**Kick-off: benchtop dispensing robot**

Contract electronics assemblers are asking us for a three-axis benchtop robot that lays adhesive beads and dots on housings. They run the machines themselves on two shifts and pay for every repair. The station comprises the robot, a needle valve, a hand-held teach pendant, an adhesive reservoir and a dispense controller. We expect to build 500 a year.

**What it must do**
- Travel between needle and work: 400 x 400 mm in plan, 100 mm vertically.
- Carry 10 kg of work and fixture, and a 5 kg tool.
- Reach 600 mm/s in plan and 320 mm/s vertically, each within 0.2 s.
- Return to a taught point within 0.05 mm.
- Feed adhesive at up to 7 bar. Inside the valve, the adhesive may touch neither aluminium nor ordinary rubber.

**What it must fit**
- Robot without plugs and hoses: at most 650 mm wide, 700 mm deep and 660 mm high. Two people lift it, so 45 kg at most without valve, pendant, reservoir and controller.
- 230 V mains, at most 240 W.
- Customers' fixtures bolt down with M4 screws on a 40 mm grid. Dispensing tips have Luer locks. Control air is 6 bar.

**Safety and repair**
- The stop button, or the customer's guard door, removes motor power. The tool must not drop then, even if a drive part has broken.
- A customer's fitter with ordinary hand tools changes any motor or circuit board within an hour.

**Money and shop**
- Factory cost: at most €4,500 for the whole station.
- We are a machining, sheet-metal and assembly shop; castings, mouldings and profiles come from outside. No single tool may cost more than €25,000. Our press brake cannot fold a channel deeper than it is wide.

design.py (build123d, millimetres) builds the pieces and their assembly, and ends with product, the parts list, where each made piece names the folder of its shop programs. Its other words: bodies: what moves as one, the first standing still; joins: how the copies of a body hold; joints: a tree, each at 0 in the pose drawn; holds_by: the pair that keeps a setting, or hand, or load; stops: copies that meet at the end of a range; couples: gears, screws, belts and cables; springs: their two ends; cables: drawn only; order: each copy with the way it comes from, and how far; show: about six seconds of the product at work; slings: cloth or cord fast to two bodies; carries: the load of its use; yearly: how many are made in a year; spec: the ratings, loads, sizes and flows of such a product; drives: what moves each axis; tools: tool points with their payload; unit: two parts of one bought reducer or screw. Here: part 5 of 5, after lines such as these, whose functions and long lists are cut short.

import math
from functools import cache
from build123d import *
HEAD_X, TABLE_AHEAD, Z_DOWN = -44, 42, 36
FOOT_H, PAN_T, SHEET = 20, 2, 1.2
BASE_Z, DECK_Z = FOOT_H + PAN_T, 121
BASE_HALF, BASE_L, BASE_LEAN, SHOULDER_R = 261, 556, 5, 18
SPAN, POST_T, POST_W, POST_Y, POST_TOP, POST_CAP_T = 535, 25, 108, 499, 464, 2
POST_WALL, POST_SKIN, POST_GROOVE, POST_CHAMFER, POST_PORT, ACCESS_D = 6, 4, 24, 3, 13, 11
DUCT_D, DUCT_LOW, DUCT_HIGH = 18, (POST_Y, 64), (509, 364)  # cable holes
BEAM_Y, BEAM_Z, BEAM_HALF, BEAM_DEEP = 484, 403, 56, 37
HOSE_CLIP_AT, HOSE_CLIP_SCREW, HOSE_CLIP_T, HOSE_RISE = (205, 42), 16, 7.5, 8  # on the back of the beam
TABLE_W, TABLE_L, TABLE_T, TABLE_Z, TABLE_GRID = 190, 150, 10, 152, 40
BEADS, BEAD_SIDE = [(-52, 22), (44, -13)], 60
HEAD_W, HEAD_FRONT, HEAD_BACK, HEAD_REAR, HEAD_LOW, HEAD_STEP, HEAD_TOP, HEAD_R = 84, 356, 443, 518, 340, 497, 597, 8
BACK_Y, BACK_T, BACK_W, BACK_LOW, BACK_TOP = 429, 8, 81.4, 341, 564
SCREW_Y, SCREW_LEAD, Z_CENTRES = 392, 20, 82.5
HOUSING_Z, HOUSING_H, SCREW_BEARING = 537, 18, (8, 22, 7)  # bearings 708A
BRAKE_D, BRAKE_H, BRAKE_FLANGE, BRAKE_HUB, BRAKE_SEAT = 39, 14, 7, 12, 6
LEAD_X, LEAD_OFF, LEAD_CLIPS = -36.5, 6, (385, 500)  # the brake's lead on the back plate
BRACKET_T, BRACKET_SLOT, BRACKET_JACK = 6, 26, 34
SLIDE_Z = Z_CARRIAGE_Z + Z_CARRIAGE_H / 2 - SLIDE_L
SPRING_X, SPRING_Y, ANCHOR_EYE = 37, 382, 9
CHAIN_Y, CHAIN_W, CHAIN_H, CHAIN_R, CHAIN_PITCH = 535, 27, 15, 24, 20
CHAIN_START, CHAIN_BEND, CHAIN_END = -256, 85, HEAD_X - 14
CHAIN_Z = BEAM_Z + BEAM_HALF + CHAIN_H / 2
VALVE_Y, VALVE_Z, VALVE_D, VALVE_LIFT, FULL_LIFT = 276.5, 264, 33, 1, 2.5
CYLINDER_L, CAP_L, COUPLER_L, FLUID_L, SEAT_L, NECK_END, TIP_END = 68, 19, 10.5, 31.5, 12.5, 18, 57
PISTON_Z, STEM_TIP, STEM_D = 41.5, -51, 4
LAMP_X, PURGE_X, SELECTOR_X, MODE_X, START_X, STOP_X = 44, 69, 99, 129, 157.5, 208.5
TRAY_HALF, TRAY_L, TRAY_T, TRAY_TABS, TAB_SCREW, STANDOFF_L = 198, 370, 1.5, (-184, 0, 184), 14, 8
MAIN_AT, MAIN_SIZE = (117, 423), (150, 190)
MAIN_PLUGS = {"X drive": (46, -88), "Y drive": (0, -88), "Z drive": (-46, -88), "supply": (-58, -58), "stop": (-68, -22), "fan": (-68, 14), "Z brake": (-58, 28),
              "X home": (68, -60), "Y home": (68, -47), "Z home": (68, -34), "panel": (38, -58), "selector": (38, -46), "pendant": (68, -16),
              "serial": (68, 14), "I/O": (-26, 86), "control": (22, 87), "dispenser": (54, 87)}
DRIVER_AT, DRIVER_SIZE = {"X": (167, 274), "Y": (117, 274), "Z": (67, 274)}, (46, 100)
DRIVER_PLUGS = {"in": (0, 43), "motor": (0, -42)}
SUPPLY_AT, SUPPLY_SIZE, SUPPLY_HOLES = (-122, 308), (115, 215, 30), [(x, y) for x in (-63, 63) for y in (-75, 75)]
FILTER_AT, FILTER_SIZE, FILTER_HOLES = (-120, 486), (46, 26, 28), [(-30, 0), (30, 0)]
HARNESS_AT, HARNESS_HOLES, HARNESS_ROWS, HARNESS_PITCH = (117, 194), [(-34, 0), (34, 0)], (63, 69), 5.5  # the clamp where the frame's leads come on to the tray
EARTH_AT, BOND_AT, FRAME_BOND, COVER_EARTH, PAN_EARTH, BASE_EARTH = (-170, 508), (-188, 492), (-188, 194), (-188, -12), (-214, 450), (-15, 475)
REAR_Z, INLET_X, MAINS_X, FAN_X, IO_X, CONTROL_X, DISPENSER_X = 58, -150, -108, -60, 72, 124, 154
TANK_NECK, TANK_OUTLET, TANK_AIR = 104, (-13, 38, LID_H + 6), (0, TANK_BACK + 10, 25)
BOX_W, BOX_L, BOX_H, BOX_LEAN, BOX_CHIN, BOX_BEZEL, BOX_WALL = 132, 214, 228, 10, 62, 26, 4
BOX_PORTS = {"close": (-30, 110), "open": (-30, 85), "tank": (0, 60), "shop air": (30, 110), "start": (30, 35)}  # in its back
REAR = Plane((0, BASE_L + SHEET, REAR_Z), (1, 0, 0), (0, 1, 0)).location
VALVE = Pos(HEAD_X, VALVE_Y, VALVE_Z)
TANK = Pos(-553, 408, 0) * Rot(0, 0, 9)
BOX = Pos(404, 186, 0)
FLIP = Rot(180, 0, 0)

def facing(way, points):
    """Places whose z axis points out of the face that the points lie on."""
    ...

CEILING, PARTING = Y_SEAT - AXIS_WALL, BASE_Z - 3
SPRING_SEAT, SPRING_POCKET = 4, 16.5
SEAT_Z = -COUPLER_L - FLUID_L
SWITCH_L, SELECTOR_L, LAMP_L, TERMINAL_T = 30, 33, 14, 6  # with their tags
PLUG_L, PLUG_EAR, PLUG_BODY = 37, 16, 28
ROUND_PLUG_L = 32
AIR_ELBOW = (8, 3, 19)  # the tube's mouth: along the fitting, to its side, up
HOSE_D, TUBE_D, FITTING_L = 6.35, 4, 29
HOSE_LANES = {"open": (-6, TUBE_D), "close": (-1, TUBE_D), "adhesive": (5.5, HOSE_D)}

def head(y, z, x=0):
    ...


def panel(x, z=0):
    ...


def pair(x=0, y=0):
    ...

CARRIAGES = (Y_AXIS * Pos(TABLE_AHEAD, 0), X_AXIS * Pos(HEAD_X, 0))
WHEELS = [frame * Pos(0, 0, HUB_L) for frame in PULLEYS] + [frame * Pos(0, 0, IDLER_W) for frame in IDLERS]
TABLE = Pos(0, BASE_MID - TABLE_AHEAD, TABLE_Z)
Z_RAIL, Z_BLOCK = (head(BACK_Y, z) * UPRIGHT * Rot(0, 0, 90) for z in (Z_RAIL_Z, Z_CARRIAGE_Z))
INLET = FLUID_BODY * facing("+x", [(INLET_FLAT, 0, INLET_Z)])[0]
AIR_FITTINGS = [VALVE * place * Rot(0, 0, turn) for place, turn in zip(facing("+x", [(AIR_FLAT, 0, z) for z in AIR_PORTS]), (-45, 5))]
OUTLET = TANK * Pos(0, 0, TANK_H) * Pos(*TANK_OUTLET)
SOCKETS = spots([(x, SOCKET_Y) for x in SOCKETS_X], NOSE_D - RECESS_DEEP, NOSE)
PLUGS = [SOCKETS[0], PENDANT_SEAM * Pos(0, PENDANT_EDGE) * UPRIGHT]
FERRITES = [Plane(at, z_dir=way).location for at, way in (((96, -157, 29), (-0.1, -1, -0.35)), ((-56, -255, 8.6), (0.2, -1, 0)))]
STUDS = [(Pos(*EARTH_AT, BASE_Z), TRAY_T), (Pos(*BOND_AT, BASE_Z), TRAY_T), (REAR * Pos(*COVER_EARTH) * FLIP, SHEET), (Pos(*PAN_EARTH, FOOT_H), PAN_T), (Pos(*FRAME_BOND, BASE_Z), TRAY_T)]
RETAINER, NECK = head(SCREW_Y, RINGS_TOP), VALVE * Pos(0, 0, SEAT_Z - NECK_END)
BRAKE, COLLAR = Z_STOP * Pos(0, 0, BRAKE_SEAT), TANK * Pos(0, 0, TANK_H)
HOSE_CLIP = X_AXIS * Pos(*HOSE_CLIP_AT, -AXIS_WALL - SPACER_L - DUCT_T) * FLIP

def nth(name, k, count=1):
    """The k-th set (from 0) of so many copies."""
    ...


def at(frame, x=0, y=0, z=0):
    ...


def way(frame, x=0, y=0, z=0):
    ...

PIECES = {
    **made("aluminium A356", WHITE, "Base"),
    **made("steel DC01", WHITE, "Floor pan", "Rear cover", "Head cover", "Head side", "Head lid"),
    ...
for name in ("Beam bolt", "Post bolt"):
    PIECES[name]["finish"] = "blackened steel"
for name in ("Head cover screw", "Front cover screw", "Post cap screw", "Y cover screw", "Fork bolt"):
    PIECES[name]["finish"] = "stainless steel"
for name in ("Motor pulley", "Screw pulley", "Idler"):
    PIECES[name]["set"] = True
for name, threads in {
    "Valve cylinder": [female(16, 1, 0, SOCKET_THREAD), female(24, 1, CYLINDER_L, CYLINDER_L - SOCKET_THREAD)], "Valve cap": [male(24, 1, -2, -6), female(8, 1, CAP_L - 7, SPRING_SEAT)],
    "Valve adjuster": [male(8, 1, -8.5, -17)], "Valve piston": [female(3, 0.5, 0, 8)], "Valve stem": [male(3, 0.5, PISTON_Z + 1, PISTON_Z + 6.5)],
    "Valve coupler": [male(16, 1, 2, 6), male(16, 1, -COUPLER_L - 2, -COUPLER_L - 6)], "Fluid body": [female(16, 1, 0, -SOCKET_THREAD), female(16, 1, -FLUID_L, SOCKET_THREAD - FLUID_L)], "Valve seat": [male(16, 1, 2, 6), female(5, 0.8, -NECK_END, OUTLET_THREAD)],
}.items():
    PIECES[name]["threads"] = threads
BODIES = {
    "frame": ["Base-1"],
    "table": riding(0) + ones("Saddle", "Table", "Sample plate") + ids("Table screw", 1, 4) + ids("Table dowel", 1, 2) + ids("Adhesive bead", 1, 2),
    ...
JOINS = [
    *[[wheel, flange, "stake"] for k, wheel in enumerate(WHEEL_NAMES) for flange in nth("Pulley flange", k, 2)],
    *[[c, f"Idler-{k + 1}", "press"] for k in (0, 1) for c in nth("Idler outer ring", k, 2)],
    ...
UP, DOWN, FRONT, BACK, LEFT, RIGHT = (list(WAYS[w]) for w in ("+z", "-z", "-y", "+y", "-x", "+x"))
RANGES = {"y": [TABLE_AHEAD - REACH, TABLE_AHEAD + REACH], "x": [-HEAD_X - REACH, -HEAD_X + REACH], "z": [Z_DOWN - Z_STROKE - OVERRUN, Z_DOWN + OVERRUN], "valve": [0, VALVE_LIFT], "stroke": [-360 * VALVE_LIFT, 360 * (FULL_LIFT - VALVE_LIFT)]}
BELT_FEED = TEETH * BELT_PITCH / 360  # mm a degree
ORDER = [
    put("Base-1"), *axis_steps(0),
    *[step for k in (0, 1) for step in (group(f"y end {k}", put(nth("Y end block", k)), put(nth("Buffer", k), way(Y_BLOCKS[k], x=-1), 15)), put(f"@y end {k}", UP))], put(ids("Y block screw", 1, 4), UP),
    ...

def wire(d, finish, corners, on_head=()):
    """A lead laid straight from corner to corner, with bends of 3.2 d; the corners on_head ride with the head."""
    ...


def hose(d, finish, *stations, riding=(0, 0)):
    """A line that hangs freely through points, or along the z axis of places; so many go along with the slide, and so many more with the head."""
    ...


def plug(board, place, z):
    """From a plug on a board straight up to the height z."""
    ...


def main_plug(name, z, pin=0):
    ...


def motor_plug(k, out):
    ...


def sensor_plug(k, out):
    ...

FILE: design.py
def up_post(side, lane, inside, beam, lift=0):
    """Through the pad, up the post's middle chamber and into the room behind the beam."""
    (y0, z0), (y1, z1), x = DUCT_LOW, DUCT_HIGH, side * (SPAN / 2 + POST_PORT + 2 - lift)
    return [(side * inside, y0 + lane, z0 + lift), (x, y0 + lane, z0 + lift), (x, y1 + lane, z1 - lift), (side * beam, y1 + lane, z1 - lift)]


def clamped(slot):
    return HARNESS_AT[0] + slot * HARNESS_PITCH


def hairpin(header, slot, x):
    """From a header forward through the harness clamp, and round to run back along x: it unrolls as the tray is drawn out."""
    z, turn = HARNESS_ROWS[1], HARNESS_AT[1] - 40 - slot * HARNESS_PITCH
    return [*header, (clamped(slot), HARNESS_AT[1] + 10, z), (clamped(slot), turn, z), (x, turn, z)]


def service_loop(start, slot, name, pin=0):
    """From the nose to the main board, in an S across the empty front bay that lets the tray come right out."""
    z, lane = HARNESS_ROWS[0], slot * HARNESS_PITCH
    near, far, bend = 70 + lane, 150 - lane, lane - 140
    return [*start, (start[-1][0], near, z), (bend, near, z), (bend, far, z), (clamped(slot), far, z), (clamped(slot), 280, z), *plug((MAIN_AT[0] + pin, MAIN_AT[1]), MAIN_PLUGS[name], z)[::-1]]


def across_tray(start, name, pin):
    """Down on to the tray and flat across it, so that it passes under the Y motor; then up beside the main board."""
    x, y, low = MAIN_AT[0] - MAIN_SIZE[0] / 2 - 2.5, MAIN_AT[1] + MAIN_PLUGS[name][1] + pin, BASE_Z + TRAY_T + 1.5
    return [*start, (start[-1][0], y + 22, low), (start[-1][0], y, low), (x, y, low), (x, y, 56), *main_plug(name, 56, pin)[::-1]]


def chained(d, finish, below, lane, on_head):
    """Up through the slot in the beam's rear cover, and along the cable chain."""
    y, start, turn, top = CHAIN_Y + lane, CHAIN_START - 2, CHAIN_BEND + CHAIN_R, CHAIN_Z + 2 * CHAIN_R
    return wire(d, finish, [*below, (start, y, BEAM_Z + 25), (start, y, CHAIN_Z), (turn, y, CHAIN_Z)], [(turn, y, top), (on_head[0][0], y, top), *on_head])


def panel_lead(x, length, slot, name, pin=0, d=3, finish=None):
    return wire(d, finish or GREY, service_loop([at(panel(x, -length)), at(panel(x, -length - 14)), (x, 32, HARNESS_ROWS[0])], slot, name, pin))


def rear_lead(x, length, name, d):
    end = main_plug(name, REAR_Z)
    return wire(d, GREY, [at(REAR, x, 0, -length), at(REAR, x, 0, -length - 6), *end[::-1]])


def mains_cores(finish, z, x):
    """One pole: inlet to switch, switch to filter, filter to supply."""
    y, high, end = BASE_L - 29, REAR_Z + z, FILTER_SIZE[1] / 2 + TERMINAL_T
    return [wire(2.2, finish, [at(REAR, INLET_X, -z, -20), (INLET_X, y, high), (MAINS_X - 1.2, y, high), at(REAR, MAINS_X - 1.2, -z, -17)]),
            wire(2.2, finish, [at(REAR, MAINS_X + 1.2, -z, -17), (MAINS_X + 1.2, y + 7, high), (x, y - 5, high - 10), (x, FILTER_AT[1] + end, high - 10)]),
            wire(2.2, finish, [(x, FILTER_AT[1] - end, high - 10), (x, SUPPLY_END, high - 10)])]


def box_port(name):
    x, z = BOX_PORTS[name]
    return BOX * facing("-y", [(x, BOX_L + 10, z)])[0]


def clipped(name):
    """Down through the hose clip."""
    x, _ = HOSE_LANES[name]
    return [HOSE_CLIP * place for place in facing("+y", [(x, y, HOSE_RISE) for y in (-8, 8)])]


def along(place, *heights):
    return [place * Pos(0, 0, z) for z in heights]


GREY, RED, JACKET, EARTH = "#8a8d90 plastic", "#c02828 plastic", "black rubber", "#9cb83c plastic"
PAIR = ((RED, -1.25), (JACKET, 1.25))
MOTOR_LEAD, SUPPLY_END, LANE = 4.8, SUPPLY_AT[1] + SUPPLY_SIZE[1] / 2 + TERMINAL_T, HARNESS_ROWS[1]
MOTOR_HEADERS = {axis: plug(board, DRIVER_PLUGS["motor"], LANE) for axis, board in DRIVER_AT.items()}
EARTH_STUD, BOND_STUD, COVER_STUD, PAN_STUD, FRAME_STUD = (at(p, z=12) for p, _ in STUDS)
EARTH_PIN, EARTH_RUN = at(REAR, DISPENSER_X - 3.5, 0, -13), (BASE_L - 26, BASE_Z + TRAY_T + 1.5)  # the socket's earth lead lies on the tray, under the Y motor
BRAKE_LEAD, BRAKE_TAIL = (HEAD_X + LEAD_X, BACK_Y - LEAD_OFF), at(BRAKE * Rot(0, 0, 140), BRAKE_D / 2, 0, 8)
HEAD_LANE, HEAD_LOFT = HEAD_X - 36, BACK_TOP + BRACKET_T + 10
TUBE_MOUTHS = [p * facing("+y", [(AIR_ELBOW[1], AIR_ELBOW[2], AIR_ELBOW[0])])[0] for p in AIR_FITTINGS]
# Rails: mains 95-250 V, fused at 3.15 A in the inlet, through switch and filter to the supply; 24 V 8.3 A from the supply to the main board;
# motor 24 V behind the stop relays K1 and K3, through a 4 A fuse to each driver (X and Y take 2.2 A at full power, Z 2.6 A);
# logic 24 V fused at 3 A, with 5 V 1 A and 3.3 V 0.5 A from regulators; stop loop 24 V fused at 1.5 A; isolated 24 V 0.5 A for I/O, start and door.
# X, Y, Z motors (3 A a phase): driver boards 1, 2, 3, each fed by a pair of 0.75 mm2 and a flat four-core signal lead on 10 A plugs; three cores of 0.5 mm2 to the motor.
# X, Y, Z home sensors (5 V): inputs of the main board, three cores. There are no encoders.
# Z brake (24 V 0.21 A): output of the main board, fed from the stop loop, two cores. It holds 100 N on the 20 mm lead;
# slide and rated tool weigh 61 N, of which the two springs take 9 to 30 N.
# Stop button: two cores, in series with the control socket's loop (enclosure or shorting plug). The loop feeds K1, K3, the brake and the dispense relay K2,
# and gates the drivers' enable and the eight outputs. When K1 drops it puts 4.7 ohms across the drivers, so that the motors brake the axes.
# Earth: from the inlet to a stud of its own; from a second stud to supply, rear cover and the dispenser socket's third pin; from a third, at the tray's front, to floor pan and base.
# Dispenser socket: two cores of 1 mm2 in a mains-rated jacket to the contact of K2, 7 A at 250 V AC or 30 V DC.
CABLES = [
    *mains_cores("#7a4a2a plastic", 2.5, -104), *mains_cores("#3060c0 plastic", -2.5, -110),
    wire(2.2, EARTH, [at(REAR, INLET_X - 8, 0, -20), (INLET_X - 8, 524, REAR_Z), (*EARTH_AT, REAR_Z), EARTH_STUD]),
    wire(2.2, EARTH, [COVER_STUD, (*BOND_AT, COVER_STUD[2]), BOND_STUD]),
    wire(2.2, EARTH, [BOND_STUD, (*BOND_AT, 48), (-170, BOND_AT[1], 48), (-170, SUPPLY_END, 48)]),
    wire(2.2, EARTH, [EARTH_PIN, (EARTH_PIN[0], EARTH_RUN[0], REAR_Z), (EARTH_PIN[0], *EARTH_RUN), (BOND_AT[0], *EARTH_RUN), BOND_STUD]),
    wire(2.2, EARTH, [FRAME_STUD, (*FRAME_BOND, 44), (FRAME_BOND[0], 160, 44), (PAN_EARTH[0], 160, 44), (*PAN_EARTH, 44), PAN_STUD]),
    wire(2.2, EARTH, [FRAME_STUD, (*FRAME_BOND, 78), (*BASE_EARTH, 78), (*BASE_EARTH, CEILING - 3)]),
    *[wire(2.8, finish, across_tray([(x, SUPPLY_END, 48), (x, SUPPLY_END + 32 + pin, 48), (pin - 42, SUPPLY_END + 32 + pin, 48)], "supply", pin)) for finish, x, pin in ((RED, -72, -2), (JACKET, -81, 2))],
    *[wire(1.4, finish, across_tray([at(REAR, FAN_X + 23 + pin, 12, -SHEET - 15), at(REAR, FAN_X + 23 + pin, 12, -40)], "fan", pin)) for finish, pin in PAIR],
    *[wire(d, finish, plug((MAIN_AT[0] + pin, MAIN_AT[1]), MAIN_PLUGS[f"{axis} drive"], 56) + plug((x + pin, y), DRIVER_PLUGS["in"], 56)[::-1])
      for axis, (x, y) in DRIVER_AT.items() for d, finish, pin in ((2, RED, -10), (2, JACKET, -6), (1.4, GREY, 4))],
    wire(MOTOR_LEAD, JACKET, [*hairpin(MOTOR_HEADERS["X"], 4, 218), *up_post(1, 0, 218, 245), *motor_plug(1, 34)]),
    wire(MOTOR_LEAD, JACKET, [*hairpin(MOTOR_HEADERS["Y"], 0, 27), (27, 420, LANE), *motor_plug(0, 18)]),
    chained(MOTOR_LEAD, JACKET, [*hairpin(MOTOR_HEADERS["Z"], -4, -208), *up_post(-1, 0, 208, 225), (-225, 530, 390)], 3, motor_plug(2, 23)),
    wire(3, GREY, [*hairpin(main_plug("X home", LANE), -1, -224), *up_post(-1, -4.5, 224, 240), (-249, 512, 400), *sensor_plug(1, 20)]),
    wire(3, GREY, [*hairpin(main_plug("Y home", LANE), 1, 20), (20, 300, 78), *sensor_plug(0, 14)]),
    chained(3, GREY, [*hairpin(main_plug("Z home", LANE), -2, -219), *up_post(-1, 4.5, 219, 245), (-245, 542, 385)], 7.5,
            [(HEAD_LANE, HEAD_REAR - 8, CHAIN_Z + 2 * CHAIN_R), (HEAD_LANE, HEAD_REAR - 8, HEAD_LOFT), (HEAD_LANE, BACK_Y, HEAD_LOFT), *sensor_plug(2, HEAD_LOFT - HOUSING_Z - 8)]),
    chained(3, GREY, [*hairpin(main_plug("Z brake", LANE), -3, -214), *up_post(-1, 0, 214, 235, 4.5), (-235, 524, 388)], -2,
            [(HEAD_LANE, HEAD_REAR - 13, CHAIN_Z + 2 * CHAIN_R), (HEAD_LANE, HEAD_REAR - 13, HEAD_LOFT - 3.5), (*BRAKE_LEAD, HEAD_LOFT - 3.5), (*BRAKE_LEAD, BRAKE_TAIL[2]), BRAKE_TAIL]),
    *[panel_lead(LAMP_X + pin, LAMP_L, slot, "panel", pin - 7.5, 1.4, finish) for (finish, pin), slot in zip(PAIR, (-4, -3))],
    *[panel_lead(x, SWITCH_L, slot, "panel", pin) for x, slot, pin in ((PURGE_X, -2, -2.5), (MODE_X, 1, 2.5), (START_X, 2, 7.5))],
    panel_lead(SELECTOR_X, SELECTOR_L, -1, "selector", d=4), panel_lead(STOP_X, SWITCH_L, 4, "stop"),
    *[wire(4, GREY, service_loop([at(socket, z=-9), at(socket, z=-55)], slot, name)) for socket, name, slot in zip(SOCKETS, ("pendant", "serial"), (0, 3))],
    rear_lead(IO_X, 9, "I/O", 6), rear_lead(CONTROL_X, 13, "control", 4), rear_lead(DISPENSER_X, 13, "dispenser", 4),

    # The three lines to the valve are held in the clip behind the beam, clear of head, chain and vents; from there they arch freely and follow the head.
    hose(TUBE_D, "#e8b424 plastic", TUBE_MOUTHS[1], (-4, 310, 456), (25, 355, 521), (171, 510, 563), (194, 568, 510), *clipped("close"), (232, 580, 350), (255, 605, 200), (350, 520, 112), box_port("close"), riding=(2, 2)),
    hose(TUBE_D, "#58b8d8 plastic", TUBE_MOUTHS[0], (-10, 300, 376), (-2, 330, 453), (20, 370, 533), (166, 512, 576), (190, 574, 515), *clipped("open"), (226, 588, 350), (250, 615, 180), (350, 530, 88), box_port("open"), riding=(3, 2)),
    hose(HOSE_D, JACKET, INLET * Pos(0, 0, FITTING_L), (80, 264, 256), (158, 266, 283), (204, 300, 333), (212, 455, 486), (208, 525, 521), (207, 564, 490), *clipped("adhesive"), (240, 570, 350), (235, 592, 200),
         (120, 610, 3.2), (-200, 615, 3.2), (-335, 605, 130), (-367, 575, 293), (-455, 505, 369), (-545, 458, 325), OUTLET * Pos(0, 0, FITTING_L) * FLIP, riding=(3, 3)),
    hose(TUBE_D, JACKET, box_port("tank") * FLIP, (385, 540, 2), (240, 640, 2), (-420, 645, 2), (-530, 640, 3), TANK * facing("-y", [TANK_AIR])[0]),
    hose(5, JACKET, REAR * Pos(DISPENSER_X, 0, ROUND_PLUG_L), (195, 626, 20), (300, 585, 10), (420, 500, 15), box_port("start")),
    hose(5, JACKET, *along(PLUGS[0], PLUG_L), *along(FERRITES[0], -20, 20), (86, -222, 8), (88, -268, 2.5), (58, -312, 2.5), (0, -308, 2.5), (-40, -262, 2.5), (-32, -200, 6), (30, -185, 6), (86, -215, 2.5),
         (97, -268, 6), (62, -316, 8), (-8, -312, 8), *along(FERRITES[1] * FLIP, -20, 20), (-68, -204, 2.5), PLUGS[1] * Pos(0, 0, PLUG_L) * FLIP),
]


def bead_steps(x, y):
    """The needle goes down at one corner of a bead, runs round it with the valve open, and lifts."""
    corners = [{"x": x + a * BEAD_SIDE / 2 - HEAD_X, "y": VALVE_Y - TABLE.position.Y - y - b * BEAD_SIDE / 2} for a, b in ((-1, -1), (1, -1), (1, 1), (-1, 1), (-1, -1))]
    return [{"move": corners[0], "seconds": 0.5}, {"move": {"z": -1, "valve": VALVE_LIFT}, "seconds": 0.3},
            *[{"move": corner, "seconds": 0.3, "steady": True} for corner in corners[1:]], {"move": {"z": Z_DOWN, "valve": 0}, "seconds": 0.3}]


product = {
    "name": "Benchtop dispensing robot 400D",
    "yearly": 500,
    "pieces": PIECES,
    "bodies": BODIES,
    "joins": JOINS,
    "joints": [
        {"name": "y", "type": "slide", "on": "frame", "moves": "table", "at": at(CARRIAGES[0]), "axis": BACK, "range": RANGES["y"]},
        {"name": "x", "type": "slide", "on": "frame", "moves": "head", "at": at(CARRIAGES[1]), "axis": RIGHT, "range": RANGES["x"]},
        # The stroke is that of the bare slide; with this long valve the program keeps the needle above the work.
        {"name": "z", "type": "slide", "on": "head", "moves": "slide", "at": at(Z_BLOCK), "axis": UP, "range": RANGES["z"]},
        {"name": "valve", "type": "slide", "on": "slide", "moves": "stem", "at": at(VALVE), "axis": UP, "range": RANGES["valve"]},
        {"name": "stroke", "type": "screw", "on": "slide", "moves": "adjuster", "at": at(VALVE), "axis": UP, "pitch": 1, "range": RANGES["stroke"], "holds_by": ["Adjuster seal-1", "Valve cap-1"]},
        *[{"name": name, "type": "hinge", "on": on, "moves": name, "at": at(wheel), "axis": way(wheel, z=1)} for wheel, (name, on) in zip(WHEELS, (
            ("y rotor", "frame"), ("x rotor", "frame"), ("z rotor", "head"), ("z screw", "head"), ("y idler", "frame"), ("x idler", "frame")))],
    ],
    "stops": [{"joint": joint, "at": RANGES[joint][end], "between": between} for joint, end, between in (
        ("y", 0, ["Saddle-1", "Buffer-1"]), ("y", 1, ["Saddle-1", "Buffer-2"]), ("x", 0, ["X carriage-1", "Buffer-4"]), ("x", 1, ["X carriage-1", "Buffer-3"]),
        ("z", 0, ["Z carriage-1", "Z buffer-1"]), ("z", 1, ["Z carriage-1", "Z buffer-2"]), ("valve", 0, ["Valve stem-1", "Valve seat-1"]), ("valve", 1, ["Valve piston-1", "Valve adjuster-1"]),
        ("stroke", 0, ["Valve adjuster-1", "Valve piston-1"]), ("stroke", 1, ["Adjuster circlip-1", "Valve cap-1"]))],
    "couples": [
        *[couple for k, axis in enumerate("yx") for couple in (
            {"follows": f"{axis} rotor", "drive": axis, "ratio": (-1, 1)[k] / BELT_FEED, "between": nth("Motor pulley", k) + nth("Belt clamp", k), "belt": f"Long belt-{k + 1}"},
            {"follows": f"{axis} idler", "drive": f"{axis} rotor", "between": nth("Idler", k) + nth("Motor pulley", k), "belt": f"Long belt-{k + 1}"})],
        {"follows": "z screw", "drive": "z", "ratio": -360 / SCREW_LEAD, "between": ["Ball screw-1", "Ball nut-1"], "unit": True},
        {"follows": "z rotor", "drive": "z screw", "between": ["Motor pulley-3", "Screw pulley-1"], "belt": "Z belt-1"},
    ],
    # 0.9 N m holding; 0.6 N m at 600 rpm on 60 mm a turn; 0.46 N m at 960 rpm on a 20 mm lead at 90 %.
    # The valve's piston at 4 and 6 bar, which works against 55 N of spring.
    "drives": [
        {"joint": "y", "by": ["Motor-1", "Rotor-1"], "rated": 60, "peak": 94, "speed": 600},
        {"joint": "x", "by": ["Motor-2", "Rotor-2"], "rated": 60, "peak": 94, "speed": 600},
        {"joint": "z", "by": ["Motor-3", "Rotor-3"], "rated": 130, "peak": 250, "speed": 320, "brake": True},
        {"joint": "valve", "by": ["Valve cylinder-1", "Valve piston-1"], "rated": 120, "peak": 180, "speed": 100},
    ],

    "tools": [{"on": "Tool plate-1", "at": at(VALVE, z=SEAT_Z - TIP_END), "payload_kg": 5}, {"on": "Table-1", "at": at(TABLE, z=TABLE_T), "payload_kg": 10}],
    "springs": [
        *[{"copy": f"Z spring-{k + 1}", "from": ["slide", at(head(SPRING_Y, SLIDE_Z + ANCHOR_EYE, x))], "to": ["head", at(head(SPRING_Y, HOUSING_Z - ANCHOR_EYE, x))]} for k, (x, _) in enumerate(pair(SPRING_X))],
        {"copy": "Valve spring-1", "from": ["stem", at(VALVE, z=PISTON_Z + 9)], "to": ["slide", at(VALVE, z=CYLINDER_L + SPRING_SEAT)]},
    ],
    "slings": [["Cable chain-1", "frame", "head"]],
    "cables": CABLES,
    "order": ORDER,
    "show": [{"move": {"z": Z_DOWN}, "seconds": 0.3}, {"move": {"x": -150, "y": 200}, "seconds": 0.6}, *[step for bead in BEADS for step in bead_steps(*bead)],
             {"move": {"x": 220, "y": -120}, "seconds": 0.7}, {"move": {"z": -30}, "seconds": 0.3}, {"move": {"z": Z_DOWN}, "seconds": 0.3}],
    "carries": [{"on": ["Table-1"], "newtons": 98}, {"on": ["Tool plate-1"], "newtons": 49}],
    "spec": {"size": [None, None, 597], "grams": 47000, "volts": 230, "watts": 240,
             "flows": [{"of": "adhesive", "bar": 7, "in": at(INLET, z=-6), "out": at(NECK, z=6), "open": {"valve": VALVE_LIFT}, "shut": {"valve": 0}, "bore": 0.5}]},
}
